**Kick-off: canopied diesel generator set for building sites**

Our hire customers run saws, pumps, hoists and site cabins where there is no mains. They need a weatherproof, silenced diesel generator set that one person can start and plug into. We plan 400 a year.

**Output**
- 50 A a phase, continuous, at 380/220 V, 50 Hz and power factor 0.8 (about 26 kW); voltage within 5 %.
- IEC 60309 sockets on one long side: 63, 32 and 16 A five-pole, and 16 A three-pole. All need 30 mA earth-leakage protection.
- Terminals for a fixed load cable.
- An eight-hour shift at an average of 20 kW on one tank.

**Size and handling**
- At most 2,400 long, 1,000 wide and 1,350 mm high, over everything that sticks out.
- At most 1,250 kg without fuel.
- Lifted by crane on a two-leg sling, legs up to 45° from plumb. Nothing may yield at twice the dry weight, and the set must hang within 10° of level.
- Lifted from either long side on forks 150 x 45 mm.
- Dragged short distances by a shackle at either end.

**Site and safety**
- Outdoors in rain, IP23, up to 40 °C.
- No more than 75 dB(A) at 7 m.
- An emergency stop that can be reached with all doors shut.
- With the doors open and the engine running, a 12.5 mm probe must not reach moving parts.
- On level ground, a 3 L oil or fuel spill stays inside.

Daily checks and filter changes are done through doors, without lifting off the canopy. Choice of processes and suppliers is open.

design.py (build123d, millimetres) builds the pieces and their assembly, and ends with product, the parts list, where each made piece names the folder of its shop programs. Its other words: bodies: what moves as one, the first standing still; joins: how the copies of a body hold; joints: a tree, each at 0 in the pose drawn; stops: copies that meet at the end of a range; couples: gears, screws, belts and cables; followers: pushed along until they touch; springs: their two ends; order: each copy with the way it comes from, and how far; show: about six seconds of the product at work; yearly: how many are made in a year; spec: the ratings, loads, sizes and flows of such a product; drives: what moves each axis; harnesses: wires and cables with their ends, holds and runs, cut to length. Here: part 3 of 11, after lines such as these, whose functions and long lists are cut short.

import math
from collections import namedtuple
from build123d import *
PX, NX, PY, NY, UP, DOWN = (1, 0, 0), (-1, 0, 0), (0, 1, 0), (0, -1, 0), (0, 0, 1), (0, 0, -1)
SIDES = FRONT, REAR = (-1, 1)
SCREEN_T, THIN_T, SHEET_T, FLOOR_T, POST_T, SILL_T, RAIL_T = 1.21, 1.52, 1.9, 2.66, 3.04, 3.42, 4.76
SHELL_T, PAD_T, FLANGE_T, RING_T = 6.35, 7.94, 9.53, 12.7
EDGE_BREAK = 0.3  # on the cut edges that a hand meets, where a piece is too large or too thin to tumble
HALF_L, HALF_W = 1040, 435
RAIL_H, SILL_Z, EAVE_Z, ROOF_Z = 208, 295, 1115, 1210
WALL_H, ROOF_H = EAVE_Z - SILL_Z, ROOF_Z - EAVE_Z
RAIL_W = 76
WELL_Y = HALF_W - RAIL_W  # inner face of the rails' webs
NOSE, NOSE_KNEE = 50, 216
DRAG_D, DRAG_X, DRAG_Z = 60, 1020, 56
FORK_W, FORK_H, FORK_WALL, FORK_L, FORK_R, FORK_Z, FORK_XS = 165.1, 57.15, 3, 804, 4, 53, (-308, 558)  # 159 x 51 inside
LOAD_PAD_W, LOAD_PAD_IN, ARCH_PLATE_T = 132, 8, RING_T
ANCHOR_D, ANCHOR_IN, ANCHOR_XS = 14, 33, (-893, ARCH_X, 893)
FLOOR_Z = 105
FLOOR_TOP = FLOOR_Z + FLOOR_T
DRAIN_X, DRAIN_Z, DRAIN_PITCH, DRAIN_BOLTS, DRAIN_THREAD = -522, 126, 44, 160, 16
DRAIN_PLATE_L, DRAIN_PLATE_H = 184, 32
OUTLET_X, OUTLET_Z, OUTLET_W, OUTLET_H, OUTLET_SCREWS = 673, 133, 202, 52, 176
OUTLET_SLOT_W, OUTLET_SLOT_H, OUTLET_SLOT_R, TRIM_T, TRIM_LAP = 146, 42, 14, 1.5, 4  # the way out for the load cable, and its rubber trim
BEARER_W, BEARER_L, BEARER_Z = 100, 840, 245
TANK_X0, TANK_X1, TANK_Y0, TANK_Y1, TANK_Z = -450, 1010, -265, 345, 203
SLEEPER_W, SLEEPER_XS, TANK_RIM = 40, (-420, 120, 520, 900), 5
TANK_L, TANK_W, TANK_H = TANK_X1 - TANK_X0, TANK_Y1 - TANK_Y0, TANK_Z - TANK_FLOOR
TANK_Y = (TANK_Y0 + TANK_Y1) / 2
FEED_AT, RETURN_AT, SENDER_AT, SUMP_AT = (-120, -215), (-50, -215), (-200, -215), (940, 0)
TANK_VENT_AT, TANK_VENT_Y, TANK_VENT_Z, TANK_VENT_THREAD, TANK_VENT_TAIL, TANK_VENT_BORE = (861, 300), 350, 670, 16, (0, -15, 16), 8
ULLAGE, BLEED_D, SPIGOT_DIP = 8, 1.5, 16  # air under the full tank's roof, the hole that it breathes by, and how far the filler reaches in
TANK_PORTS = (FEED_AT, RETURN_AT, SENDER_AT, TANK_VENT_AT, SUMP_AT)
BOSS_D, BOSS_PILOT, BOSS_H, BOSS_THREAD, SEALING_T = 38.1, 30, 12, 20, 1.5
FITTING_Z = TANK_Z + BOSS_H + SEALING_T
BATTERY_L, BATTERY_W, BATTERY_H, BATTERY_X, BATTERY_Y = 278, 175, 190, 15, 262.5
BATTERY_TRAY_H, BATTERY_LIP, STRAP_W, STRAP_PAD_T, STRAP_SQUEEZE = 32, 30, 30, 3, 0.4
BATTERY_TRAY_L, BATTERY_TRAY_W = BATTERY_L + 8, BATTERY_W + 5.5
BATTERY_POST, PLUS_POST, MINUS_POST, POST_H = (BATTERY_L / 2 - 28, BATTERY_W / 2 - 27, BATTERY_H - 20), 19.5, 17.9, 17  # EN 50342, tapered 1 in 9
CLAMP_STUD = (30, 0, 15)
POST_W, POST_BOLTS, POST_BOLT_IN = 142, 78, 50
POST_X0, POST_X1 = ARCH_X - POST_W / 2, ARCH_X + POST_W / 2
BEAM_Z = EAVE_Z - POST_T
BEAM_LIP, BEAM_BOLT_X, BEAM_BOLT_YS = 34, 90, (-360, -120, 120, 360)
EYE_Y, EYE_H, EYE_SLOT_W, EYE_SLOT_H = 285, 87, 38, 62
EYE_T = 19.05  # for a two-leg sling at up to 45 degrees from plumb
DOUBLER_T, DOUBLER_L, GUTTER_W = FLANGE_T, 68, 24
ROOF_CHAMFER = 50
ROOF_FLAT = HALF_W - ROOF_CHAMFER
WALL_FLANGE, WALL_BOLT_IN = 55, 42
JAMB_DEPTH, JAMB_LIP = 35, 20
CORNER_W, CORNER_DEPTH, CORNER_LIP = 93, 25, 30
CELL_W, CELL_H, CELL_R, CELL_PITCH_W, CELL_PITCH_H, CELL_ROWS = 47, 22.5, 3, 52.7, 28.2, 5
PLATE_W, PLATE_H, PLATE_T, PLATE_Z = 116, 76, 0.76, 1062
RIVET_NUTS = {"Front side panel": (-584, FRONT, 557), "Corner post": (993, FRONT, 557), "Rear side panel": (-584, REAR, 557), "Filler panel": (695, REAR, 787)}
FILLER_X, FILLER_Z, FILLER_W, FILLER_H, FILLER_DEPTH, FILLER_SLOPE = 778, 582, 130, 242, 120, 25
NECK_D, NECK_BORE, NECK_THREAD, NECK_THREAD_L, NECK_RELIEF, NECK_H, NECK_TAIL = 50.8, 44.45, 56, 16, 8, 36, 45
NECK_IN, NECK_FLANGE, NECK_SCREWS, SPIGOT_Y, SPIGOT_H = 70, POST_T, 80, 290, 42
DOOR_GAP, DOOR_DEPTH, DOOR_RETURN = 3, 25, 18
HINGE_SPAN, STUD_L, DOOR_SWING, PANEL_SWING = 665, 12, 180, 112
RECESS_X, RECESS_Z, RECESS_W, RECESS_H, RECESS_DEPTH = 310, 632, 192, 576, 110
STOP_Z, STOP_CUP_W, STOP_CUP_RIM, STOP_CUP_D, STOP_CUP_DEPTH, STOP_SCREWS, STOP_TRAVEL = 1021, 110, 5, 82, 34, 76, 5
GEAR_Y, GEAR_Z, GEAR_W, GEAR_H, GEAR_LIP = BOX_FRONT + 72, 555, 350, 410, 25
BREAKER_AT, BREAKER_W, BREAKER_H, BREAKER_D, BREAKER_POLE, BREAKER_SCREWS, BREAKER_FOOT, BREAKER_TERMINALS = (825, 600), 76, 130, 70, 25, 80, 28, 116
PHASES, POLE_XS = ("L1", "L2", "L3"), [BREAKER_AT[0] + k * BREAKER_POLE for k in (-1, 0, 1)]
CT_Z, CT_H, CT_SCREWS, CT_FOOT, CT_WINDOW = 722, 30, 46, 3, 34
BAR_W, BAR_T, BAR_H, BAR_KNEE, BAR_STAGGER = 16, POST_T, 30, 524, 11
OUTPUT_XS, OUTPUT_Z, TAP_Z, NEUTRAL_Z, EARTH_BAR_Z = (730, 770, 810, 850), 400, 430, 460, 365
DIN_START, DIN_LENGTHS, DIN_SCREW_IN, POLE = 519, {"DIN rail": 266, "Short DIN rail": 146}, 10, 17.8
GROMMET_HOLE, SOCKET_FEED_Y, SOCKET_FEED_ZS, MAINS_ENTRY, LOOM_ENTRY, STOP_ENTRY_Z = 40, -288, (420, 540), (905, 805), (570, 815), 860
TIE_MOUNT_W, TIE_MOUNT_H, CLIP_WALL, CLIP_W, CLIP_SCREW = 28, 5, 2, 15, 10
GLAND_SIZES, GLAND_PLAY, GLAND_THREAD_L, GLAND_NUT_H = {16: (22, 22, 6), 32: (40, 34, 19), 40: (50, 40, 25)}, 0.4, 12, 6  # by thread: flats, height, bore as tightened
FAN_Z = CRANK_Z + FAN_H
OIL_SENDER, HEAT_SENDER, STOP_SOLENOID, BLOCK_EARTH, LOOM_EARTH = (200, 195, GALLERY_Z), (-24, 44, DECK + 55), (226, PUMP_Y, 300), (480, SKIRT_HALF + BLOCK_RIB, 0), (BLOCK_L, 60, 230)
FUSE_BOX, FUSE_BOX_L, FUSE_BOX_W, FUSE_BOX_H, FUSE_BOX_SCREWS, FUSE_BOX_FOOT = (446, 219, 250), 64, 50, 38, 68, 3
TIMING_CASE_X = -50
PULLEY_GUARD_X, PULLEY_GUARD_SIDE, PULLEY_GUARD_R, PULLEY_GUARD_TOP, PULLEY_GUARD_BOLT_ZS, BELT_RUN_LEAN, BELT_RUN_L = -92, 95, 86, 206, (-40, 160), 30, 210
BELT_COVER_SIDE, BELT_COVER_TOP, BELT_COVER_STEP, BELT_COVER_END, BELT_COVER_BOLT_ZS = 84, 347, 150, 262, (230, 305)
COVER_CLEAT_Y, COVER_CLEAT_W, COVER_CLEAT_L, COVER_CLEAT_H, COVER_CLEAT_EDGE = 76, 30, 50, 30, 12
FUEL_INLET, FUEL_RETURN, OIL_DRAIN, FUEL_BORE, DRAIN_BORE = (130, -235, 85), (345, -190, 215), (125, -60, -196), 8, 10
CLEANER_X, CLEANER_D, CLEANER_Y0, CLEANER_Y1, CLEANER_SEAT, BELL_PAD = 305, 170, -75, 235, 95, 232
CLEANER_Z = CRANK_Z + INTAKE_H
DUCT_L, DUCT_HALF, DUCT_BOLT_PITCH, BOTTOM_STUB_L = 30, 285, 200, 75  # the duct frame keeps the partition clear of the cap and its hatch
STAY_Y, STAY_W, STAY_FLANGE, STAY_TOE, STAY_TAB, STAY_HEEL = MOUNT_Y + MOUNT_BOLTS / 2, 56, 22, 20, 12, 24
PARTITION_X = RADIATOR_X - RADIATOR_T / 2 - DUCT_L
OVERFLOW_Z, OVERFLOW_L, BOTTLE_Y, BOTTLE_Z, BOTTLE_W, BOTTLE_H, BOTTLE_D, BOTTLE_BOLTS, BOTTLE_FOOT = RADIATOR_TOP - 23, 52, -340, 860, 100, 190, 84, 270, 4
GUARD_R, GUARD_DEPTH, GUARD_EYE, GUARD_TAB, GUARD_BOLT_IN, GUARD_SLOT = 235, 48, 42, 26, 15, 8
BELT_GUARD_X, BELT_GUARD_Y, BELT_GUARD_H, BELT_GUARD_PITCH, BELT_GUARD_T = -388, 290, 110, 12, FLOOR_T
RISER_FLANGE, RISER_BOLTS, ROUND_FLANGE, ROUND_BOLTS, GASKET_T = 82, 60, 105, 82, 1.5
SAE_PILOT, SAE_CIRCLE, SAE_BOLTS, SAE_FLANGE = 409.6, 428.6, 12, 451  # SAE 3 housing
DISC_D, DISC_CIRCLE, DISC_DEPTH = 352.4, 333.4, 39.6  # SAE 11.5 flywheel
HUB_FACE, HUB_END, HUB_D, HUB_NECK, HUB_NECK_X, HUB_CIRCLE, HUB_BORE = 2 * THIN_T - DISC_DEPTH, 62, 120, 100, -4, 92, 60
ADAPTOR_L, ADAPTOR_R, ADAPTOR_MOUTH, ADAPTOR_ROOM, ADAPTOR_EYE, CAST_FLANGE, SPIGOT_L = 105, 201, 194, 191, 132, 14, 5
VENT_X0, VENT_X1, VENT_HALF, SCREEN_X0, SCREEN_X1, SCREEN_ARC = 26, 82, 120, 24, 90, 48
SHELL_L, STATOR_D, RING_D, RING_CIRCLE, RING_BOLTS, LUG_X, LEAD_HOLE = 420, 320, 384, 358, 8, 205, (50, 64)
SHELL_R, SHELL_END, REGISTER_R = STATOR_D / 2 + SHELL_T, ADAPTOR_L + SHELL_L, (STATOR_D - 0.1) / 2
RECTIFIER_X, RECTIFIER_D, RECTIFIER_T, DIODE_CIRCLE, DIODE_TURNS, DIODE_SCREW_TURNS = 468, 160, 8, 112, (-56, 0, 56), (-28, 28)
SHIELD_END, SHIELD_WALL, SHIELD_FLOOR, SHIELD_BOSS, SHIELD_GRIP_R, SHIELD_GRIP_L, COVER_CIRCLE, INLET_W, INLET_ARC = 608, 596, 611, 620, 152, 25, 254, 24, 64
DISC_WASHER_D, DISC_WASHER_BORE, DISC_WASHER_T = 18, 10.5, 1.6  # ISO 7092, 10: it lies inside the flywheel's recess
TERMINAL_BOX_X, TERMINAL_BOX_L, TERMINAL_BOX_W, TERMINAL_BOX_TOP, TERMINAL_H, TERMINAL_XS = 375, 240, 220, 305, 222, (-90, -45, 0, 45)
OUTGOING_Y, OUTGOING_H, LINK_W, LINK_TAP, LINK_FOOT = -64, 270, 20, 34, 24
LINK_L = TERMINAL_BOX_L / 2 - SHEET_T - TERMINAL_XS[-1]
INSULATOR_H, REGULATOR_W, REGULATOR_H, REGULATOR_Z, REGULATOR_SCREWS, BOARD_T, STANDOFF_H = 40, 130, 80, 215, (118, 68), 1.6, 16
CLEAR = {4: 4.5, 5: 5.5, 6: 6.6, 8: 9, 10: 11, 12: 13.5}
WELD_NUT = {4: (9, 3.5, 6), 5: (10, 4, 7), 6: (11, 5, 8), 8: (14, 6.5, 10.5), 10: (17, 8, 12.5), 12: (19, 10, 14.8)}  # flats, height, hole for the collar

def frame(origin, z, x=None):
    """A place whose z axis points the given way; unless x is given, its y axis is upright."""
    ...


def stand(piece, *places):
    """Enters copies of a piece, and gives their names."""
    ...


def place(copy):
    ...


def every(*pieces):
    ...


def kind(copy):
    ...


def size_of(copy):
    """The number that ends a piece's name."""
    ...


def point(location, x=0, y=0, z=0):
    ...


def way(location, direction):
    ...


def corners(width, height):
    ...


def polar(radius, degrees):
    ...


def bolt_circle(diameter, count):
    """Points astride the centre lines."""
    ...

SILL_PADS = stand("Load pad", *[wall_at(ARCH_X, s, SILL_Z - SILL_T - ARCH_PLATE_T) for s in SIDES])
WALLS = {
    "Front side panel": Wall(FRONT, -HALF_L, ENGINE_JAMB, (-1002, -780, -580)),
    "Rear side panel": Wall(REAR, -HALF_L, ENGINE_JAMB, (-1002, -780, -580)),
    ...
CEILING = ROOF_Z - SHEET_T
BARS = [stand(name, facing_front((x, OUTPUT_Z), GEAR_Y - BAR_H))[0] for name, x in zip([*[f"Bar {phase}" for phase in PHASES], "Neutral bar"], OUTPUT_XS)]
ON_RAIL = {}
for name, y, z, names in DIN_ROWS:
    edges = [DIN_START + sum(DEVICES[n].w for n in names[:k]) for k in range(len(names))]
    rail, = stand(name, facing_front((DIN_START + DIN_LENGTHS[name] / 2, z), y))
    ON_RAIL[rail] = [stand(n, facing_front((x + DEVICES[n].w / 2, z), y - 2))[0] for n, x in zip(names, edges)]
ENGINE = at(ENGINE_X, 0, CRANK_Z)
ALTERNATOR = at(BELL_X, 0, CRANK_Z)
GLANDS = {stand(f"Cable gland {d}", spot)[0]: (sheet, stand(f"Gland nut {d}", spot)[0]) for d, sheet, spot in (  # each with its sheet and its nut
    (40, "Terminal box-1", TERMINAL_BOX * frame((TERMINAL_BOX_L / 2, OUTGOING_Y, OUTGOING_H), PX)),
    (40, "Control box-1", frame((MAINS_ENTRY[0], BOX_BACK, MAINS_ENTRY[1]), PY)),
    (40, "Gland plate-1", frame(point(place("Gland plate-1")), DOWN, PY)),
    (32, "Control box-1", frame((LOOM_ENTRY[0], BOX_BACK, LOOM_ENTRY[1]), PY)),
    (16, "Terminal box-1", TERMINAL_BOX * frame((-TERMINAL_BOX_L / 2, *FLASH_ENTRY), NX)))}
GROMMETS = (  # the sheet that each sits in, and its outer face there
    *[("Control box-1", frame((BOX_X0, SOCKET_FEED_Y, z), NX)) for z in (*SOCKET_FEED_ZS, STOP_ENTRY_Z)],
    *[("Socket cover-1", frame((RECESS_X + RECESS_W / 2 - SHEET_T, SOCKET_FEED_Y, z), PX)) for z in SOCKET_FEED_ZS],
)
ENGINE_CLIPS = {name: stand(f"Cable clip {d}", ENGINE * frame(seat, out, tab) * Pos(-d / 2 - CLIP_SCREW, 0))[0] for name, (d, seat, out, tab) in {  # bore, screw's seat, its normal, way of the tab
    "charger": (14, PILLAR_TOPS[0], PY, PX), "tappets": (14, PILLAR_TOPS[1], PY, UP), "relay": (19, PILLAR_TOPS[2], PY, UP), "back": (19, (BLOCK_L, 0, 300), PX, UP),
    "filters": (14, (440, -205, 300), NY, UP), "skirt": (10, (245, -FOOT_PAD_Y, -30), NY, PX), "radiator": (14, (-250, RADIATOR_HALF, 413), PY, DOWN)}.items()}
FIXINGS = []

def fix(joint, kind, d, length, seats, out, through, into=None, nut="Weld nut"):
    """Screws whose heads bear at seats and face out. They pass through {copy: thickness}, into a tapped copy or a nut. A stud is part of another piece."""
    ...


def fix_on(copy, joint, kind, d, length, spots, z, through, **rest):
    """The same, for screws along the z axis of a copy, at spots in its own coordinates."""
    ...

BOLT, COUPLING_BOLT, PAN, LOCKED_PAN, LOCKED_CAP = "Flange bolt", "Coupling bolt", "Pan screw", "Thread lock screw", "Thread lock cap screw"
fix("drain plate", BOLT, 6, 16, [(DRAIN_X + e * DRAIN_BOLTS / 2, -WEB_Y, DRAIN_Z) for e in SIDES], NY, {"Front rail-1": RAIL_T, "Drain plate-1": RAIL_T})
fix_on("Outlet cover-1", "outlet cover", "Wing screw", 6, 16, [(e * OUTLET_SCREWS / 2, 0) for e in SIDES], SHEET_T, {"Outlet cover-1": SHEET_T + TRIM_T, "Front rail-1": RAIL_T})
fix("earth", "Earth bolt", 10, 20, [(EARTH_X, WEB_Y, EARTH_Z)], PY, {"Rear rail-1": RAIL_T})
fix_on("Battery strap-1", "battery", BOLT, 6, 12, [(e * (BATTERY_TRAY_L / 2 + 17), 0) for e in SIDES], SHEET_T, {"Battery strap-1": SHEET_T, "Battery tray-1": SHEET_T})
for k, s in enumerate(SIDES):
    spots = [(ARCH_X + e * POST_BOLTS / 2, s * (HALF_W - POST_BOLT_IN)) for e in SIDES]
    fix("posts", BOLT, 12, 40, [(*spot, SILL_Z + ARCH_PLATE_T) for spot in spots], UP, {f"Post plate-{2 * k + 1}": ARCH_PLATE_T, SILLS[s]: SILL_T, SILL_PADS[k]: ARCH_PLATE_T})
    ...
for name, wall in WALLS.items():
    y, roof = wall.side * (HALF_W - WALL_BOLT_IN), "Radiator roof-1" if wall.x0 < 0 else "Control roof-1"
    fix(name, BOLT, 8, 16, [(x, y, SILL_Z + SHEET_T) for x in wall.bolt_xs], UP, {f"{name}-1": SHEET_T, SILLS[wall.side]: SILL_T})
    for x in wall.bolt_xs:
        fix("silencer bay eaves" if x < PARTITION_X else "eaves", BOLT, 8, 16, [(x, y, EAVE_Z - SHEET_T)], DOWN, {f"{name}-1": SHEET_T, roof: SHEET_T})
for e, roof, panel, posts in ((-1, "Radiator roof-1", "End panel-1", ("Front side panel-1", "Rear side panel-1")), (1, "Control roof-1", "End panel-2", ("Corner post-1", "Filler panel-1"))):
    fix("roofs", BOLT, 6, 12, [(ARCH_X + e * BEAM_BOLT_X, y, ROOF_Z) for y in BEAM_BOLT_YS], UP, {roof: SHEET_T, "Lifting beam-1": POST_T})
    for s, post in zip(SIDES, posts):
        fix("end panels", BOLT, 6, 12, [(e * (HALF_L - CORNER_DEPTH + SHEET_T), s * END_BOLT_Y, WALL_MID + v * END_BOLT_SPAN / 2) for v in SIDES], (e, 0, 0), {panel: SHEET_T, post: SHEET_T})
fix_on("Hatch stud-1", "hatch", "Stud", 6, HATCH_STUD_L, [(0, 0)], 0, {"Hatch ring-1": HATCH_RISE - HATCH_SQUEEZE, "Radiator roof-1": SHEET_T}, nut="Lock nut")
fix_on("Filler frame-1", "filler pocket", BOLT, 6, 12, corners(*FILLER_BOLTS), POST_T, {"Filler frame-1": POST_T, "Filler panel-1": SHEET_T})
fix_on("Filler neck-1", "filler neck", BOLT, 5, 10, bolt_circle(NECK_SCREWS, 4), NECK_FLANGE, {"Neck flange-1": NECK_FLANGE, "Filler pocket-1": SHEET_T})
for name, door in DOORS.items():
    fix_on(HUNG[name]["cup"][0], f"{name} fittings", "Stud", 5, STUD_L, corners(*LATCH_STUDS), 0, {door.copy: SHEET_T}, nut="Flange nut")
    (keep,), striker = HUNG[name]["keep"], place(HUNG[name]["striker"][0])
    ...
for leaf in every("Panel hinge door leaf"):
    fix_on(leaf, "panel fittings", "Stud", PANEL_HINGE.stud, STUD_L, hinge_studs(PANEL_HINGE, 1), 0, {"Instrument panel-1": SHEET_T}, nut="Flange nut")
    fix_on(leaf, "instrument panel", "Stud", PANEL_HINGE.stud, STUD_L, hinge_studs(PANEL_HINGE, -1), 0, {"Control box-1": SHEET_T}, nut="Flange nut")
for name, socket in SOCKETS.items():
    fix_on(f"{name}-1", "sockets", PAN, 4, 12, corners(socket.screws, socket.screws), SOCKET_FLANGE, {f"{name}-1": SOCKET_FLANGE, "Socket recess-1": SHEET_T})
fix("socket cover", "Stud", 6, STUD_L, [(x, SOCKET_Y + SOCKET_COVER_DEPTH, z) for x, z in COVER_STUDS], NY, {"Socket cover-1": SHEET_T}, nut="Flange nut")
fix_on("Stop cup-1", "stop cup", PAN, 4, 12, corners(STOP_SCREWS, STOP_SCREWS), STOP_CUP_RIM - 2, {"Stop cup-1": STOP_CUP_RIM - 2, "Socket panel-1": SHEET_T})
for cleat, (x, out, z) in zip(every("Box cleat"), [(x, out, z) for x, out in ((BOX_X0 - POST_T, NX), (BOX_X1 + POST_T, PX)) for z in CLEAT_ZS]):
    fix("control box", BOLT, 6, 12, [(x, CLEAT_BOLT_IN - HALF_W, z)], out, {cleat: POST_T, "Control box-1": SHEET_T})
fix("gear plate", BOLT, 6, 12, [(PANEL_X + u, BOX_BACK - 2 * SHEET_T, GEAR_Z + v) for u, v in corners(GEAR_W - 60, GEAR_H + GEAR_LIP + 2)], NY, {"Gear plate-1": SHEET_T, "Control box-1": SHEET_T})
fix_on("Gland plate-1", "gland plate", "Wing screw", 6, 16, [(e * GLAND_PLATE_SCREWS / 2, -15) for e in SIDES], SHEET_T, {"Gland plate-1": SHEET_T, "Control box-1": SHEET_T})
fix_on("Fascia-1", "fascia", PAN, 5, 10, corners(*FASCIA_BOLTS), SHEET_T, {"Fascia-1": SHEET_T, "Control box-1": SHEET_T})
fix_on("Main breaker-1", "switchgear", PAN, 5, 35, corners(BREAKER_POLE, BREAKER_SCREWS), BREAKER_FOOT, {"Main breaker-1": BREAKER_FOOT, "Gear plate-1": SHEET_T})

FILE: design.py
for copy in every("Current transformer"):
    fix_on(copy, "switchgear", PAN, 5, 10, [(0, s * CT_SCREWS / 2) for s in SIDES], CT_FOOT, {copy: CT_FOOT, "Gear plate-1": SHEET_T})
for bar, x in zip(BARS, POLE_XS):
    fix("line terminals", BOLT, 6, 12, [(x, GEAR_Y - BAR_H, BREAKER_AT[1] + BREAKER_TERMINALS / 2)], NY, {}, "Main breaker-1")
    fix("bars", BOLT, 6, 12, [(x, GEAR_Y - BAR_H - BAR_T, BREAKER_AT[1] - BREAKER_TERMINALS / 2)], NY, {bar: BAR_T}, "Main breaker-1")
for bar, copy in zip(BARS + BARS[-1:], every("Bar insulator")):
    fix_on(copy, "bar insulators", BOLT, 6, 12, [(0, 0)], -SHEET_T, {"Gear plate-1": SHEET_T}, into=copy)
    fix_on(copy, "outputs", BOLT, 6, 12, [(0, 0)], BAR_H + BAR_T, {bar: BAR_T}, into=copy)
for bar in BARS:
    fix_on(bar, "taps", BOLT, 6, 12, [(0, TAP_Z - OUTPUT_Z)], BAR_T, {bar: BAR_T}, nut="Flange nut")
fix("earth bar", BOLT, 6, 12, [(x, GEAR_Y - BAR_T, EARTH_BAR_Z) for x in OUTPUT_XS], NY, {"Earth bar-1": BAR_T, "Gear plate-1": SHEET_T})
CLIP_HOSTS = dict(zip(ENGINE_CLIPS, every("Clip pillar"))) | {"filters": "Fuel filter-1", "radiator": "Radiator-1"}
for name, clip in ENGINE_CLIPS.items():
    fix_on(clip, "cable clips", BOLT, 6, 12, [(size_of(clip) / 2 + CLIP_SCREW, 0)], CLIP_WALL, {clip: CLIP_WALL}, into=CLIP_HOSTS.get(name, "Engine block-1"))
fix("block earth", BOLT, 8, 16, [point(ENGINE, *BLOCK_EARTH)], PY, {}, "Engine block-1")
fix("block earth", BOLT, 8, 16, [point(ENGINE, *LOOM_EARTH)], PX, {}, "Engine block-1")
for copy in every("Plus clamp", "Minus clamp"):
    fix("battery clamps", "Stud", 8, STUD_L, [point(place(copy), *CLAMP_STUD)], DOWN, {copy: 0}, nut="Flange nut")
fix("pulley guard", BOLT, 6, 12, [point(ENGINE, TIMING_CASE_X - BELT_GUARD_T, -PULLEY_GUARD_SIDE - GUARD_BOLT_IN, z) for z in PULLEY_GUARD_BOLT_ZS], NX, {"Pulley guard-1": BELT_GUARD_T}, "Timing case-1")
fix("belt cover", BOLT, 6, 12, [point(ENGINE, -BELT_GUARD_T, -BELT_COVER_SIDE - GUARD_BOLT_IN, z) for z in BELT_COVER_BOLT_ZS], NX, {"Belt cover-1": BELT_GUARD_T}, "Engine block-1")
fix("cover cleat", BOLT, 6, 12, [point(place("Cover cleat-1"), -POST_T, 0, COVER_CLEAT_H - COVER_CLEAT_EDGE)], NX, {"Cover cleat-1": POST_T}, "Cylinder head-1")
fix("cover cleat", BOLT, 6, 12, [point(place("Cover cleat-1"), COVER_CLEAT_EDGE - COVER_CLEAT_L, 0, POST_T)], UP, {"Cover cleat-1": POST_T, "Belt cover-1": BELT_GUARD_T})
fix_on("Fuse box-1", "fuse box", BOLT, 5, 10, [(0, s * FUSE_BOX_SCREWS / 2) for s in SIDES], FUSE_BOX_FOOT, {"Fuse box-1": FUSE_BOX_FOOT}, into="Start relay-1")
fix_on("Expansion bottle-1", "bottle", BOLT, 6, 12, [(-20, s * BOTTLE_BOLTS / 2) for s in SIDES], BOTTLE_FOOT, {"Expansion bottle-1": BOTTLE_FOOT, "Partition-1": SHEET_T})
for rail, base in zip(ON_RAIL, ("Gear plate-1", "Gear plate-1", "Control box-1")):
    fix_on(rail, rail, PAN, 5, 10, [(e * (DIN_LENGTHS[kind(rail)] / 2 - DIN_SCREW_IN), 0) for e in SIDES], 1, {rail: 1, base: SHEET_T})
fix_on("Cleaner bracket-1", "cleaner bracket", BOLT, 8, 20, [(-45, s * 35) for s in SIDES], SHELL_T, {"Cleaner bracket-1": SHELL_T}, into="Flywheel housing-1")
fix("air cleaner", BOLT, 8, 16, [(CLEANER_X, s * 35, CLEANER_Z - CLEANER_SEAT - SHELL_T) for s in SIDES], DOWN, {"Cleaner bracket-1": SHELL_T}, "Air cleaner-1")
for guard in every("Fan guard"):
    fix("fan guards", BOLT, 6, 12, [point(place(guard), *polar(GUARD_R + GUARD_BOLT_IN, s * 45), GUARD_DEPTH - THIN_T) for s in SIDES], PX, {guard: THIN_T}, "Radiator-1")
fix("belt guard", BOLT, 6, 12, [point(place("Belt guard-1"), BELT_GUARD_T, GUARD_BOLT_IN, s * 32) for s in SIDES], PX, {"Belt guard-1": BELT_GUARD_T}, "Radiator-1")
fix("partition", BOLT, 8, 16, [(PARTITION_X - SHEET_T, s * STAY_Y, FAN_Z + v) for s in SIDES for v in (-DUCT_BOLT_PITCH, 0)], NX, {"Partition-1": SHEET_T}, "Radiator-1")
fix_on("Riser flange-1", "riser", BOLT, 8, 25, corners(RISER_BOLTS, RISER_BOLTS), FLANGE_T, {"Riser flange-1": FLANGE_T, "Riser gasket-1": GASKET_T}, into="Exhaust manifold-1")
fix_on("Silencer flange-1", "silencer", BOLT, 8, 20, bolt_circle(ROUND_BOLTS, 4), FLANGE_T, {"Silencer flange-1": FLANGE_T, "Silencer gasket-1": GASKET_T}, into="Bellows flange-1")


def round_the_axis(x, diameter, count):
    return [point(ALTERNATOR, x, *spot) for spot in bolt_circle(diameter, count)]


DISCS = {"Drive disc-1": THIN_T, "Drive disc-2": THIN_T}
fix("hub", COUPLING_BOLT, 12, 25, round_the_axis(-DISC_DEPTH - SHELL_T, HUB_CIRCLE, 8), NX, {"Clamp ring-1": SHELL_T, **DISCS}, "Drive hub-1")
for washer in stand("Disc washer", *[frame(seat, PX) for seat in round_the_axis(HUB_FACE, DISC_CIRCLE, 8)]):
    fix_on(washer, "discs", LOCKED_CAP, 10, 20, [(0, 0)], DISC_WASHER_T, {washer: DISC_WASHER_T, **DISCS}, into="Engine crankshaft-1")
fix("bell", BOLT, 10, 30, round_the_axis(CAST_FLANGE, SAE_CIRCLE, SAE_BOLTS), PX, {"Adaptor-1": CAST_FLANGE}, "Flywheel housing-1")
fix("adaptor", BOLT, 10, 25, round_the_axis(ADAPTOR_L - CAST_FLANGE, RING_CIRCLE, RING_BOLTS), NX, {"Adaptor-1": CAST_FLANGE}, "Shell ring-1")
fix("end shield", BOLT, 10, 25, round_the_axis(SHELL_END + CAST_FLANGE, RING_CIRCLE, RING_BOLTS), PX, {"End shield-1": CAST_FLANGE}, "Shell ring-2")
fix("end cover", BOLT, 5, 10, round_the_axis(SHIELD_END + SCREEN_T, COVER_CIRCLE, 4), PX, {"End cover-1": SCREEN_T}, "End shield-1")
for screen in every("Vent screen"):
    for s in SIDES:
        seat = place(screen) * Rot(s * (SCREEN_ARC - 4), 0, 0)
        fix("screens", BOLT, 5, 10, [point(seat, (VENT_X0 + VENT_X1) / 2, ADAPTOR_R + SCREEN_T)], way(seat, PY), {screen: SCREEN_T}, "Adaptor-1")
for plate in every("Diode plate"):
    fix("rectifier", LOCKED_PAN, 5, 20, [point(place(plate), POST_T, *polar(DIODE_CIRCLE / 2, a)) for a in DIODE_SCREW_TURNS], PX, {plate: POST_T, "Rectifier disc-1": RECTIFIER_T}, nut="Flange nut")
fix_on("Terminal box lid-1", "terminal lid", BOLT, 6, 12, corners(TERMINAL_BOX_L - 26, TERMINAL_BOX_W - 26), SHEET_T, {"Terminal box lid-1": SHEET_T, "Terminal box-1": SHEET_T})
for copy in every("Terminal insulator"):
    fix_on(copy, "insulators", BOLT, 8, 12, [(0, 0)], -SHEET_T, {"Terminal box-1": SHEET_T}, into=copy)
    link = {"Earth link-1": BAR_T} if copy == every("Terminal insulator")[-1] else {}
    fix_on(copy, "winding terminals", BOLT, 8, 16 if link else 12, [(0, 0)], INSULATOR_H + sum(link.values()), link, into=copy)
fix("earth link", BOLT, 8, 16, [point(place("Earth link-1"), LINK_L - BAR_T, LINK_FOOT)], NX, {"Earth link-1": BAR_T, "Terminal box-1": SHEET_T}, nut="Flange nut")
fix("star earth", BOLT, 8, 16, [point(place("Earth link-1"), LINK_TAP, BAR_T)], PY, {"Earth link-1": BAR_T}, nut="Flange nut")
for copy in every("Board standoff"):
    fix_on(copy, "standoffs", LOCKED_PAN, 4, 8, [(0, 0)], STANDOFF_H + BOARD_T, {"Regulator board-1": BOARD_T}, into=copy)
    fix_on(copy, "regulator", LOCKED_PAN, 4, 8, [(0, 0)], -SHEET_T, {"Terminal box back-1": SHEET_T}, into=copy)


# ================================================================ sketches and features
def outline(*points):
    """A closed sketch through points (u, v); a third number rounds that corner."""
    spots, runs = [Vector(p[0], p[1]) for p in points], []
    for k, (p, spot) in enumerate(zip(points, spots)):
        back, on = (spots[k - 1] - spot).normalized(), (spots[(k + 1) % len(spots)] - spot).normalized()
        r, half = p[2] if len(p) > 2 else 0, math.radians(back.get_angle(on)) / 2
        runs.append([spot + back * (r / math.tan(half)), spot + (back + on).normalized() * (r / math.sin(half) - r), spot + on * (r / math.tan(half))] if r else [spot])
    edges = [Edge.make_three_point_arc(*run) for run in runs if len(run) == 3]
    edges += [Edge.make_line(a[-1], b[0]) for a, b in zip(runs, runs[1:] + runs[:1]) if (a[-1] - b[0]).length > 1e-6]
    return Face(Wire(edges))


def span(u0, u1, v0, v1, r=0):
    return outline((u0, v0, r), (u1, v0, r), (u1, v1, r), (u0, v1, r))


def rect(width, height, r=0, middle=(0, 0)):
    return span(middle[0] - width / 2, middle[0] + width / 2, middle[1] - height / 2, middle[1] + height / 2, r)


def disc(diameter, middle=(0, 0), bore=0):
    plane = Plane((*middle, 0))
    return Face(Wire.make_circle(diameter / 2, plane), [Wire.make_circle(bore / 2, plane)] if bore else [])


def hexagon(flats, middle=(0, 0)):
    return outline(*[(middle[0] + u, middle[1] + v) for u, v in bolt_circle(flats / math.cos(math.pi / 6), 6)])


def both_sides(*points):
    """Points on the +u side, followed by their mirror images."""
    return [*points, *[(-p[0], *p[1:]) for p in reversed(points)]]


def beside(line, t):
    """The line that runs t to the left of a line, and the way in which each corner turns."""
    spots = [Vector(p) for p in line]
    ways = [(b - a).normalized() for a, b in zip(spots, spots[1:])]
    pairs = list(zip(ways[:1] + ways, ways + ways[-1:]))
    moved = [spot + Vector(UP).cross(a + b) * (t / (1 + a.dot(b))) for spot, (a, b) in zip(spots, pairs)]
    return [(p.X, p.Y) for p in moved], [round(a.cross(b).Z, 6) for a, b in pairs]


def folded(line, t, radius=None):
    """The section of a bent sheet that lies to the left of a line."""
    (other, turns), r = beside(line, t), radius or t
    return outline(*[(*p, r + t if turn > 0 else r if turn else 0) for p, turn in zip(line, turns)],
                   *[(*p, r if turn > 0 else r + t if turn else 0) for p, turn in zip(other, turns)][::-1])


def grid(cell, pitch_u, pitch_v, columns, rows, middle=(0, 0)):
    return [Pos(middle[0] + (i - (columns - 1) / 2) * pitch_u, middle[1] + (j - (rows - 1) / 2) * pitch_v) * cell for i in range(columns) for j in range(rows)]


def around(sketch, count, start=0):
    return [Rot(0, 0, start + k * 360 / count) * sketch for k in range(count)]


def grille(columns, middle, rows=CELL_ROWS):
    """The places of a grille's cells."""
    return grid(Location(), CELL_PITCH_W, CELL_PITCH_H, columns, rows, middle)


def pad(sketch, axis, start, end, where=Location(), mode=Mode.ADD):
    """Extrudes sketches along an axis. Their u and v are y and z for X, x and z for Y, x and y for Z."""
    plane, direction = {"X": (Plane.YZ.offset(start), PX), "Y": (Plane.XZ.offset(-start), PY), "Z": (Plane.XY.offset(start), UP)}[axis]
    faces = [where * plane.location * face for face in (sketch if isinstance(sketch, list) else [sketch])]
    extrude(faces, amount=end - start, dir=way(where, direction), mode=mode)


def pocket(sketch, axis, start, end, where=Location()):
    pad(sketch, axis, start, end, where, Mode.SUBTRACT)


def turned(profile, axis="Z", middle=(0, 0, 0), mode=Mode.ADD):
    """Revolves a profile of (place along the axis, radius) about an axis through middle."""
    along, normal = {"X": (PX, UP), "Y": (PY, UP), "Z": (UP, PY)}[axis]
    revolve(Plane(middle, along, normal).location * outline(*profile), Axis(middle, along), mode=mode)


def pipe(points, diameter, bore=0, bend=0, mode=Mode.ADD):
    """Sweeps a round section along straights and bends, and gives its middle line."""
    with BuildLine(mode=Mode.PRIVATE) as path:
        FilletPolyline(*points, radius=bend) if len(points) > 2 else Line(*points)
    sweep(frame(points[0], (Vector(points[1]) - Vector(points[0])).normalized()) * disc(diameter, bore=bore), path.wire(), mode=mode)
    return path.wire()


def flange(turn, reach, v0, v1, height, t, lip=0):
    """Folds a wall up from a sheet on the XY plane, its outside at x = reach before it is turned about z. A positive lip folds inward, a negative one outward."""
    top = height - t * (lip < 0)
    pad(folded([(reach - 3 * t, 0), (reach, 0), (reach, top), *([(reach - lip, top)] if lip else [])], t), "Y", v0, v1, Rot(0, 0, turn))


def tray(width, height, depth, t, lips=(0, 0, 0, 0)):
    """A sheet with walls at +x, +y, -x and -y; each has the lip given, or is left off for None. The corners are closed for welding."""
    pad(rect(width - 2 * t * sum(lip is not None for lip in lips[::2]), height - 2 * t * sum(lip is not None for lip in lips[1::2]),
             middle=[t * ((lips[k] is None) - (lips[k + 2] is None)) for k in (0, 1)]), "Z", 0, t)
    for k, lip in enumerate(lips):
        if lip is not None:
            reach, half = (width / 2, height / 2) if k % 2 == 0 else (height / 2, width / 2)
            before, after = lips[k - 1] is not None, lips[(k + 1) % 4] is not None
            flange(90 * k, reach, 2 * t * before - half, half - 2 * t * after, depth, t, lip)
            pad(span(reach - t, reach, (t + 0.2) * before - half, half - (t + 0.2) * after), "Z", 2 * t, depth - 2 * t * bool(lip), Rot(0, 0, 90 * k))


def fixing_holes(copy, run_out=3):
    """Drills a copy for all the screws that pass through it or are tapped into it, and for its grommets and glands."""
    inward, drills = place(copy).inverse(), []
    for f in FIXINGS:
        if copy in f.through or copy == f.into:
            diameter, depth = (f.d, f.length + run_out) if copy == f.into else (WELD_NUT[f.d][2] if copy == f.welded_to else CLEAR[f.d], f.grip + 0.5)
            drills.append(inward * f.at * Pos(0, 0, -depth) * Solid.make_cylinder(diameter / 2, depth))
    drills += [inward * spot * Pos(0, 0, -SHEET_T) * Solid.make_cylinder(GROMMET_HOLE / 2, SHEET_T) for sheet, spot in GROMMETS if sheet == copy]
    drills += [inward * place(gland) * Pos(0, 0, -SHEET_T) * Solid.make_cylinder((size_of(gland) + GLAND_PLAY) / 2, SHEET_T) for gland, (sheet, _) in GLANDS.items() if sheet == copy]
    add(drills, mode=Mode.SUBTRACT)


def break_edges(edges, size):
    """Deburring, before the coat. Without it, the piece is as it is cut."""
    if size:
        chamfer(edges, size)


def rims(face, least):
    """The edges round a face's openings that are so large across, or larger."""
    return [edge for wire in face.inner_wires() if max(wire.bounding_box().size) > least - 0.01 for edge in wire.edges()]


def end_edges(piece, axis):
    """The edges round both ends of a length of section."""
    first, *_, last = piece.edges().group_by(axis)
    return first + last


def grille_cells(places, edge_break, skin=Location()):
    """Cuts cells through a panel, and breaks their rims on its skin, from where z points inward."""
    with BuildPart(mode=Mode.PRIVATE) as cell:
        pad(rect(CELL_W, CELL_H, CELL_R), "Z", 0, SHEET_T)
        if edge_break:
            extrude(rect(CELL_W + 2 * edge_break, CELL_H + 2 * edge_break, CELL_R + edge_break), edge_break, dir=UP, taper=45)
    add([skin * spot * cell.solid() for spot in places], mode=Mode.SUBTRACT)


def own(copy, x, y, z):
    """A point of the machine in a copy's own coordinates."""
    return tuple(point(place(copy).inverse(), x, y, z))


def plate(sketch, t, *holes, copy=None):
    """A flat piece on the XY plane."""
    with BuildPart() as flat:
        pad(sketch, "Z", 0, t)
        if holes:
            pocket(list(holes), "Z", 0, t)
        if copy:
            fixing_holes(copy)
    return flat.part


# ================================================================ skid and tank
def rail_channel(rail, edge_break):
    """A channel with its flanges outward, y inward; its web follows the nose straps."""
    bend, end, toe = 2 * RAIL_T, HALF_L + NOSE - RAIL_T, HALF_L - RAIL_T * math.sqrt(2)
    pad(folded([(0, 0), (RAIL_W, 0), (RAIL_W, FLOOR_Z)], RAIL_T), "X", -(HALF_L + toe) / 2, (HALF_L + toe) / 2)
    pad(folded([(RAIL_W, FLOOR_Z), (RAIL_W, RAIL_H), (0, RAIL_H)], RAIL_T), "X", -end, end)
    pad(outline(*both_sides((toe + bend, bend), (end, end - toe, RAIL_T), (end, FLOOR_Z))), "Y", RAIL_W - RAIL_T, RAIL_W)
    pocket([disc(DRAG_D, (e * DRAG_X, DRAG_Z)) for e in SIDES], "Y", 0, RAIL_W)
    pocket([disc(ANCHOR_D, (x, ANCHOR_IN)) for x in ANCHOR_XS], "Z", 0, RAIL_T)
    break_edges(rail.edges().filter_by(Axis.X).group_by(Axis.Y)[0] + [edge for face in rail.faces() for edge in rims(face, ANCHOR_D)], edge_break)
    pocket([rect(FORK_W + 0.4, FORK_H + 0.4, FORK_R, (x, FORK_Z + 0.2)) for x in FORK_XS], "Y", 0, RAIL_W)


def outlet_slot(grown=0):
    return rect(OUTLET_SLOT_W + 2 * grown, OUTLET_SLOT_H + 2 * grown, OUTLET_SLOT_R + grown)


def make_front_rail(edge_break=EDGE_BREAK):
    with BuildPart() as rail:
        rail_channel(rail, edge_break)
        pocket(grid(disc(DRAIN_THREAD + 2), DRAIN_PITCH, 0, 3, 1, (DRAIN_X, DRAIN_Z)), "Y", 0, RAIL_W)
        pocket(Pos(OUTLET_X, OUTLET_Z) * outlet_slot(), "Y", 0, RAIL_W)
        fixing_holes("Front rail-1")
    return rail.part


def make_rear_rail(edge_break=EDGE_BREAK):
    with BuildPart() as rail:
        rail_channel(rail, edge_break)
        mirror(about=Plane.XZ, mode=Mode.REPLACE)
        fixing_holes("Rear rail-1")
    return rail.part


def make_nose_strap():
    back = NOSE - RAIL_T / math.sqrt(2)
    with BuildPart() as strap:
        pad(folded([(0, 0), (NOSE, NOSE), (NOSE, NOSE_KNEE), (NOSE - back, NOSE_KNEE + back)], RAIL_T), "Y", -RAIL_W / 2, RAIL_W / 2)
    return strap.part


def make_rail_rib():
    web, top, snipe = RAIL_W - RAIL_T, RAIL_H - RAIL_T, 8
    with BuildPart() as rib:
        pad(outline((0, RAIL_T), (web - snipe, RAIL_T), (web, RAIL_T + snipe), (web, top - snipe), (web - snipe, top), (0, top)), "X", -RAIL_T / 2, RAIL_T / 2)
    return rib.part


def make_fork_tube():
    with BuildPart() as tube:
        pad(rect(FORK_W, FORK_H, FORK_R), "Y", -FORK_L / 2, FORK_L / 2)
        pocket(rect(FORK_W - 2 * FORK_WALL, FORK_H - 2 * FORK_WALL, FORK_R - FORK_WALL), "Y", -FORK_L / 2, FORK_L / 2)
        break_edges(end_edges(tube, Axis.Y), EDGE_BREAK)
    return tube.part


def make_floor_plate():
    """Guards the tank from below, and is a drip tray with a drain plug. Rain that falls into the silencer chamber leaves by two holes"""
    return plate(rect(2 * (HALF_L - SILL_T), 2 * WELL_Y), FLOOR_T, disc(BOSS_PILOT + 0.2, SUMP_AT), *[disc(16, (60 - HALF_L, s * (WELL_Y - 50))) for s in SIDES])


def make_tray_wall():
    """Welded tight to the floor and the rails, it keeps oil and fuel from the silencer chamber's rain holes"""
    with BuildPart() as wall:
        pad(span(-WELL_Y, WELL_Y, 0, RAIL_H - 2 * RAIL_T - FLOOR_TOP), "X", 0, FLOOR_T)
    return wall.part


def make_tank_sleeper():
    """Carries the tank clear of the tray"""
    return plate(span(-SLEEPER_W / 2, SLEEPER_W / 2, TANK_Y0 - SLEEPER_W, WELL_Y), RAIL_T)


def make_tank_bottom():
    return plate(span(-TANK_RIM, TANK_L + TANK_RIM, -TANK_W / 2 - TANK_RIM, TANK_W / 2 + TANK_RIM, TANK_RIM), FLOOR_T)


def make_end_plate(edge_break=EDGE_BREAK):
    bend, ledge = 2 * SILL_T, WELL_Y - SILL_T
    with BuildPart() as end:
        pad(outline(*both_sides((WELL_Y, FLOOR_Z - SILL_Z), (WELL_Y, RAIL_H - SILL_Z, 2 * RAIL_T), (HALF_W, RAIL_H - SILL_Z), (HALF_W, 0, bend), (WELL_Y, 0),
                                (WELL_Y, -bend - 2), (ledge, -bend - 2), (ledge, -bend))), "X", -SILL_T, 0)
        outside, foot = end.edges().group_by(Axis.X)[-1], end.edges().filter_by(Axis.Y).group_by(Axis.Z)[0]
        break_edges(foot + [edge for edge in outside if edge.center().Z < -2 * bend or abs(edge.center().Y) > WELL_Y + 1], edge_break)
        pad(folded([(0, -2 * bend), (0, 0), (-RAIL_W, 0)], SILL_T), "Y", -ledge, ledge)
    return end.part


def sill_angle():
    pad(folded([(RAIL_W, 0), (0, 0), (0, RAIL_H - SILL_Z)], SILL_T), "X", SILL_T - HALF_L, HALF_L - SILL_T)


def make_front_sill():
    with BuildPart() as sill:
        sill_angle()
        fixing_holes("Front sill-1")
    return sill.part


def make_rear_sill():
    with BuildPart() as sill:
        sill_angle()
        mirror(about=Plane.XZ, mode=Mode.REPLACE)
        fixing_holes("Rear sill-1")
    return sill.part

def make_sill_gusset():
    """Leads the lifting load from the post's bolts round the rail's bend into its web"""
    top, lap, toe, snipe = SILL_Z - RAIL_H - SILL_T, 12, 6, 6
    hook = [(RAIL_W, 0, 2 * RAIL_T), (RAIL_W, -lap), (RAIL_W + toe, -lap, 3)]
    with BuildPart() as gusset:
        pad(outline((SILL_T, 0), *hook, (RAIL_W, top), (SILL_T + snipe, top), (SILL_T, top - snipe)), "X", -RAIL_T / 2, RAIL_T / 2)
    return gusset.part


def make_bearer():
    """All four have the holes for both widths of foot"""
    with BuildPart() as bearer:
        pad(folded(both_sides((BEARER_W / 2, RAIL_H - BEARER_Z), (BEARER_W / 2, 0)), RAIL_T), "Y", -BEARER_L / 2, BEARER_L / 2)
        fixing_holes("Bearer-1")
        fixing_holes("Bearer-4")
    return bearer.part


def make_tank_shell():
    with BuildPart() as shell:
        pad(folded(both_sides((TANK_W / 2, 0), (TANK_W / 2, TANK_H)), FLOOR_T), "X", 0, TANK_L)
        ports = [(BOSS_PILOT + 0.2, spot) for spot in TANK_PORTS] + [(NECK_D + 0.3, (FILLER_X, SPIGOT_Y))]
        pocket([disc(d, (x - TANK_X0, y - TANK_Y)) for d, (x, y) in ports], "Z", TANK_H - FLOOR_T, TANK_H)
    return shell.part


def make_tank_end():
    with BuildPart() as end:
        pad(outline(*both_sides((TANK_W / 2 - FLOOR_T, 0), (TANK_W / 2 - FLOOR_T, TANK_H - FLOOR_T, FLOOR_T))), "X", 0, FLOOR_T)
    return end.part


def make_tank_baffle():
    half, top, snipe = TANK_W / 2 - FLOOR_T, TANK_H - FLOOR_T, 25
    with BuildPart() as baffle:
        pad(outline(*both_sides((half - snipe, 0), (half, snipe), (half, top - snipe), (half - snipe, top))), "X", 0, FLOOR_T)
        pocket(grid(disc(45), 180, 0, 3, 1, (0, top / 2)), "X", 0, FLOOR_T)
    return baffle.part


def make_tank_spigot():
    with BuildPart() as spigot:
        pad(disc(NECK_D, bore=NECK_BORE), "Z", -SPIGOT_DIP, SPIGOT_H)
    return spigot.part


def make_tank_boss():
    with BuildPart() as boss:
        turned([(-FLOOR_T, BOSS_THREAD / 2), (-FLOOR_T, BOSS_PILOT / 2), (0, BOSS_PILOT / 2), (0, BOSS_D / 2), (BOSS_H - 1, BOSS_D / 2), (BOSS_H, BOSS_D / 2 - 1),
                (BOSS_H, BOSS_THREAD / 2)])
    return boss.part


def tank_plug(stem):
    """A hexagon and thread that screw into a tank boss, with a stem that ends near the floor."""
    pad(hexagon(27), "Z", 0, 8)
    pad(disc(BOSS_THREAD), "Z", -BOSS_H, 0)
    pad(disc(stem), "Z", 10 - TANK_H - BOSS_H, -BOSS_H)


def make_fuel_standpipe():
    with BuildPart() as standpipe:
        tank_plug(FUEL_BORE)
        pad(disc(FUEL_BORE), "Z", 8, 32)
        pocket(disc(FUEL_BORE - 2), "Z", -TANK_H - BOSS_H, 32)
    return standpipe.part


def make_vent_standpipe():
    """Lets the air out until the fuel covers its mouth, and the nozzle cuts off. The air above stays as room to swell, and breathes by the bleed hole"""
    mouth = TANK_Z - FLOOR_T - ULLAGE - FITTING_Z
    with BuildPart() as standpipe:
        pad(hexagon(27), "Z", 0, 8)
        pad(disc(BOSS_THREAD), "Z", -BOSS_H, 0)
        pad(disc(DRAIN_BORE), "Z", mouth, 32)
        pocket(disc(TANK_VENT_BORE), "Z", mouth, 32)
        pocket(disc(BLEED_D, (0, -BOSS_H - 2)), "X", 0, DRAIN_BORE)
    return standpipe.part


def make_level_sender():
    with BuildPart() as sender:
        tank_plug(16)
        pad(disc(22), "Z", 8, 20)
    return sender.part


def make_tank_drain_plug():
    with BuildPart() as plug:
        pad(hexagon(19), "Z", 0, 12)
        pad(disc(26), "Z", 0, 4)
        shank(BOSS_THREAD, BOSS_H + 2)
    return plug.part


def make_sealing_ring():
    return plate(disc(26, bore=BOSS_THREAD + 0.2), SEALING_T)


def make_drain_plate():
    return plate(rect(DRAIN_PLATE_L, DRAIN_PLATE_H, 3), RAIL_T, *grid(disc(DRAIN_THREAD), DRAIN_PITCH, 0, 3, 1), copy="Drain plate-1")


def make_drain_fitting():
    with BuildPart() as fitting:
        pad(hexagon(22), "Z", 0, 8)
        pad(disc(DRAIN_BORE), "Z", 8, 32)
        pad(disc(DRAIN_THREAD), "Z", -13, 0)
        pad(hexagon(13), "Z", -21, -13)  # plug
        pocket(disc(DRAIN_BORE - 3), "Z", -8, 32)
    return fitting.part


def make_outlet_trim():
    """A rubber channel round the slot: it keeps the load cable off the web's edge, and seals the cover"""
    with BuildPart() as trim:
        pad(outlet_slot(), "Z", 0, RAIL_T)
        for z in (-TRIM_T, RAIL_T):
            pad(outlet_slot(TRIM_LAP), "Z", z, z + TRIM_T)
        pocket(outlet_slot(-TRIM_T), "Z", -TRIM_T, RAIL_T + TRIM_T)
    return trim.part


def make_outlet_cover():
    with BuildPart() as cover:
        tray(OUTLET_W, OUTLET_H, 18, SHEET_T, (None, 0, None, 0))
        fixing_holes("Outlet cover-1")
    return cover.part


def make_battery_tray():
    with BuildPart() as pan:
        tray(BATTERY_TRAY_L, BATTERY_TRAY_W, BATTERY_TRAY_H, SHEET_T, (-BATTERY_LIP, 0, -BATTERY_LIP, 0))
        fixing_holes("Battery tray-1")
    return pan.part


def battery_post(foot, middle=(0, 0, 0), mode=Mode.ADD):
    turned([(0, 0), (0, foot / 2), (POST_H, (foot - POST_H / 9) / 2), (POST_H, 0)], middle=middle, mode=mode)


def make_battery():
    post_x, post_y, shoulder = BATTERY_POST
    with BuildPart() as battery:
        pad(rect(BATTERY_L, BATTERY_W, 6), "Z", 0, BATTERY_H)
        fillet(battery.edges().group_by(Axis.Z)[0], 3)
        pocket([rect(64, 62, 4, (e * post_x, post_y)) for e in SIDES], "Z", shoulder, BATTERY_H)
        pocket(grid(disc(20), 42, 0, 6, 1, (0, -45)), "Z", BATTERY_H - 1, BATTERY_H)  # cell plugs
        for e, foot in zip(SIDES, (PLUS_POST, MINUS_POST)):
            battery_post(foot, (e * post_x, post_y, shoulder))
    return battery.part


def post_clamp(foot):
    """A slit collar with its pinch bolt, and a stud M8 for the lugs."""
    x, _, top = CLAMP_STUD
    with BuildPart() as clamp:
        pad([disc(28), span(-27, x + 10, -9, 9, 4)], "Z", 2, top)
        pocket(span(-27, 0, -1.5, 1.5), "Z", 0, top)
        battery_post(foot, mode=Mode.SUBTRACT)
        pad(disc(6, (-20, 8.5)), "Y", -9, 9)
        for s in SIDES:
            pad(hexagon(10, (-20, 8.5)), "Y", s * 9, s * 14)
        pad(disc(8, (x, 0)), "Z", top, top + STUD_L)
    return clamp.part


def make_plus_clamp():
    return post_clamp(PLUS_POST)


def make_minus_clamp():
    return post_clamp(MINUS_POST)


def make_clamp_boot():
    """Pushed on the stud, it keeps tools off the clamp; the cables leave at its open end"""
    (x, _, seat), half, wall = CLAMP_STUD, 16, 1.5
    top = seat + STUD_L + 3
    with BuildPart() as boot:
        pad(outline((-30, -half, 5), (x + half, -half, half), (x + half, half, half), (-30, half, 5)), "Z", 3, top + wall)
        fillet(boot.edges().group_by(Axis.Z)[-1], wall - 0.5)
        pocket([span(wall - 30, half, wall - half, half - wall, 3), span(8, x + half, -half, half)], "Z", 0, top)
        pad(disc(13, (x, 0), 7.8), "Z", seat + 8.5, top)
    return boot.part


def make_battery_strap():
    half, top = BATTERY_TRAY_L / 2, BATTERY_H + STRAP_PAD_T - STRAP_SQUEEZE + 2 * SHEET_T - BATTERY_TRAY_H
    with BuildPart() as strap:
        pad(folded(both_sides((half + BATTERY_LIP, SHEET_T), (half, SHEET_T), (half, top)), SHEET_T), "Y", -STRAP_W / 2, STRAP_W / 2)
        fixing_holes("Battery strap-1")
    return strap.part


def make_battery_pad():
    """The strap presses it on the battery's lid"""
    return plate(rect(BATTERY_L - 20, STRAP_W - 2, 3), STRAP_PAD_T)


# ================================================================ lifting arch, walls and roof
def wall_edge(kind, half, t):
    """How a wall's upright edge is folded, seen from above: round a corner, as a door's jamb, or against its neighbour."""
    return {"corner": [(half, 0), (half, CORNER_W), (half - CORNER_DEPTH, CORNER_W), (half - CORNER_DEPTH, CORNER_W + CORNER_LIP)],
            "jamb": [(half, 0), (half, JAMB_DEPTH - t), (half + JAMB_LIP, JAMB_DEPTH - t)],
            "butt": [(half, 0), (half, DOOR_DEPTH)]}[kind]


def wall_section(width, left, right, t):
    return folded([(-u, v) for u, v in reversed(wall_edge(left, width / 2, t))] + wall_edge(right, width / 2, t), t)


def make_centre_post(edge_break=EDGE_BREAK):
    with BuildPart() as post:
        pad(wall_section(POST_W, "jamb", "jamb", POST_T), "Z", 0, BEAM_Z - SILL_Z)
        break_edges(end_edges(post, Axis.Z), edge_break)
    return post.part


def make_post_plate():
    half, snipe = POST_W / 2 - POST_T, 5
    return plate(outline(*both_sides((half - snipe, POST_T), (half, POST_T + snipe), (half, RAIL_W, 8))), ARCH_PLATE_T, copy="Post plate-2")


def make_post_rib():
    """Takes the lifting load from plate to plate, in line with their bolts"""
    with BuildPart() as rib:
        pad(span(POST_T, RAIL_W - 6, 0, BEAM_Z - SILL_Z - 2 * ARCH_PLATE_T), "X", -RAIL_T / 2, RAIL_T / 2)
    return rib.part


def make_load_pad():
    """Spreads the pull of a post's bolts to the sill's gussets"""
    return plate(span(-LOAD_PAD_W / 2, LOAD_PAD_W / 2, LOAD_PAD_IN, RAIL_W, 3), ARCH_PLATE_T, copy=SILL_PADS[0])


def make_beam_doubler():
    """Lies under a bolt's head, welded to the beam's floor and wall; rain runs out between a pair"""
    return plate(span(GUTTER_W / 2, POST_W / 2 - 2 * POST_T, -DOUBLER_L / 2, DOUBLER_L / 2, 3), DOUBLER_T, copy="Beam doubler-1")


def make_lifting_beam(edge_break=EDGE_BREAK):
    top, knee, flat = CEILING - BEAM_Z - POST_T, ROOF_Z - ROOF_CHAMFER - BEAM_Z, HALF_W - WALL_FLANGE - 2
    wall = top - POST_T
    with BuildPart() as beam:
        pad(folded(both_sides((-POST_W / 2, wall), (-POST_W / 2, 0)), POST_T), "Y", -HALF_W, HALF_W)
        pocket([outline((s * HALF_W, knee), (s * HALF_W, knee + ROOF_CHAMFER), (s * ROOF_FLAT, knee + ROOF_CHAMFER)) for s in SIDES], "X", -POST_W, POST_W)
        break_edges([edge for edge in beam.edges() if abs(edge.center().Y) > ROOF_FLAT and edge.length > POST_T + 1], edge_break)
        pad(folded(both_sides((-POST_W / 2 - BEAM_LIP, top), (-POST_W / 2, top), (-POST_W / 2, 0)), POST_T), "Y", -flat, flat)
        fixing_holes("Lifting beam-1")
    return beam.part


def make_lifting_eye():
    half, slot = POST_W / 2 - POST_T, EYE_SLOT_W / 2
    with BuildPart() as eye:
        pad(outline(*both_sides((slot, EYE_SLOT_H, slot - 0.5), (slot, 0), (half, 0, POST_T + 1), (half, EYE_H, 14))), "Y", -EYE_T / 2, EYE_T / 2)
    return eye.part


def make_rating_plate(edge_break=EDGE_BREAK):
    with BuildPart() as tag:
        pad(rect(PLATE_W, PLATE_H, 2), "Z", 0, PLATE_T)
        break_edges(tag.edges().group_by(Axis.Z)[-1], edge_break)
    return tag.part


def wall_panel(panel, name, left, right, edge_break):
    """A wall with folded edges, and flanges for the sill and the roof; y points inward."""
    width, bend = WALLS[name].x1 - WALLS[name].x0, 2 * SHEET_T
    pad(wall_section(width, left, right, SHEET_T), "Z", 0, WALL_H)
    break_edges(end_edges(panel, Axis.Z), edge_break)
    pocket([span(0, bend, z, z + bend) for z in (0, WALL_H - bend)], "X", -width / 2, width / 2)
    pad(folded([(WALL_FLANGE, WALL_H), (0, WALL_H), (0, 0), (WALL_FLANGE, 0)], SHEET_T), "X", bend - width / 2, width / 2 - bend)
    if name in RIVET_NUTS:
        pocket(disc(9, own(f"{name}-1", *RIVET_NUTS[name])[::2]), "Y", 0, SHEET_T)
    fixing_holes(f"{name}-1")


def make_front_side_panel(edge_break=EDGE_BREAK):
    with BuildPart() as panel:
        wall_panel(panel, "Front side panel", "corner", "jamb", edge_break)
    return panel.part


def make_rear_side_panel(edge_break=EDGE_BREAK):
    with BuildPart() as panel:
        wall_panel(panel, "Rear side panel", "jamb", "corner", edge_break)
    return panel.part


def make_corner_post(edge_break=EDGE_BREAK):
    with BuildPart() as post:
        wall_panel(post, "Corner post", "jamb", "corner", edge_break)
    return post.part


def make_socket_panel(edge_break=EDGE_BREAK):
    x, post = [own("Socket panel-1", along, 0, 0)[0] for along in (RECESS_X, POST_X1)]
    with BuildPart() as panel:
        wall_panel(panel, "Socket panel", "butt", "jamb", edge_break)
        pocket(span(post, post + JAMB_LIP + 2, DOOR_DEPTH + 2, WALL_FLANGE), "Z", 0, WALL_H)  # the flanges clear the post's lip
        pocket([rect(RECESS_W, RECESS_H, 2, (x, RECESS_Z - SILL_Z)), disc(STOP_CUP_D + 1, (x, STOP_Z - SILL_Z))], "Y", 0, SHEET_T)
        break_edges(rims(panel.faces().sort_by(Axis.Y)[0], RECESS_W), edge_break)
    return panel.part


def make_filler_panel(edge_break=EDGE_BREAK):
    with BuildPart() as panel:
        wall_panel(panel, "Filler panel", "corner", "jamb", edge_break)
        pocket(rect(FILLER_W + 6, FILLER_H + 14, 2, own("Filler panel-1", FILLER_X, 0, FILLER_Z)[::2]), "Y", 0, SHEET_T)
    return panel.part
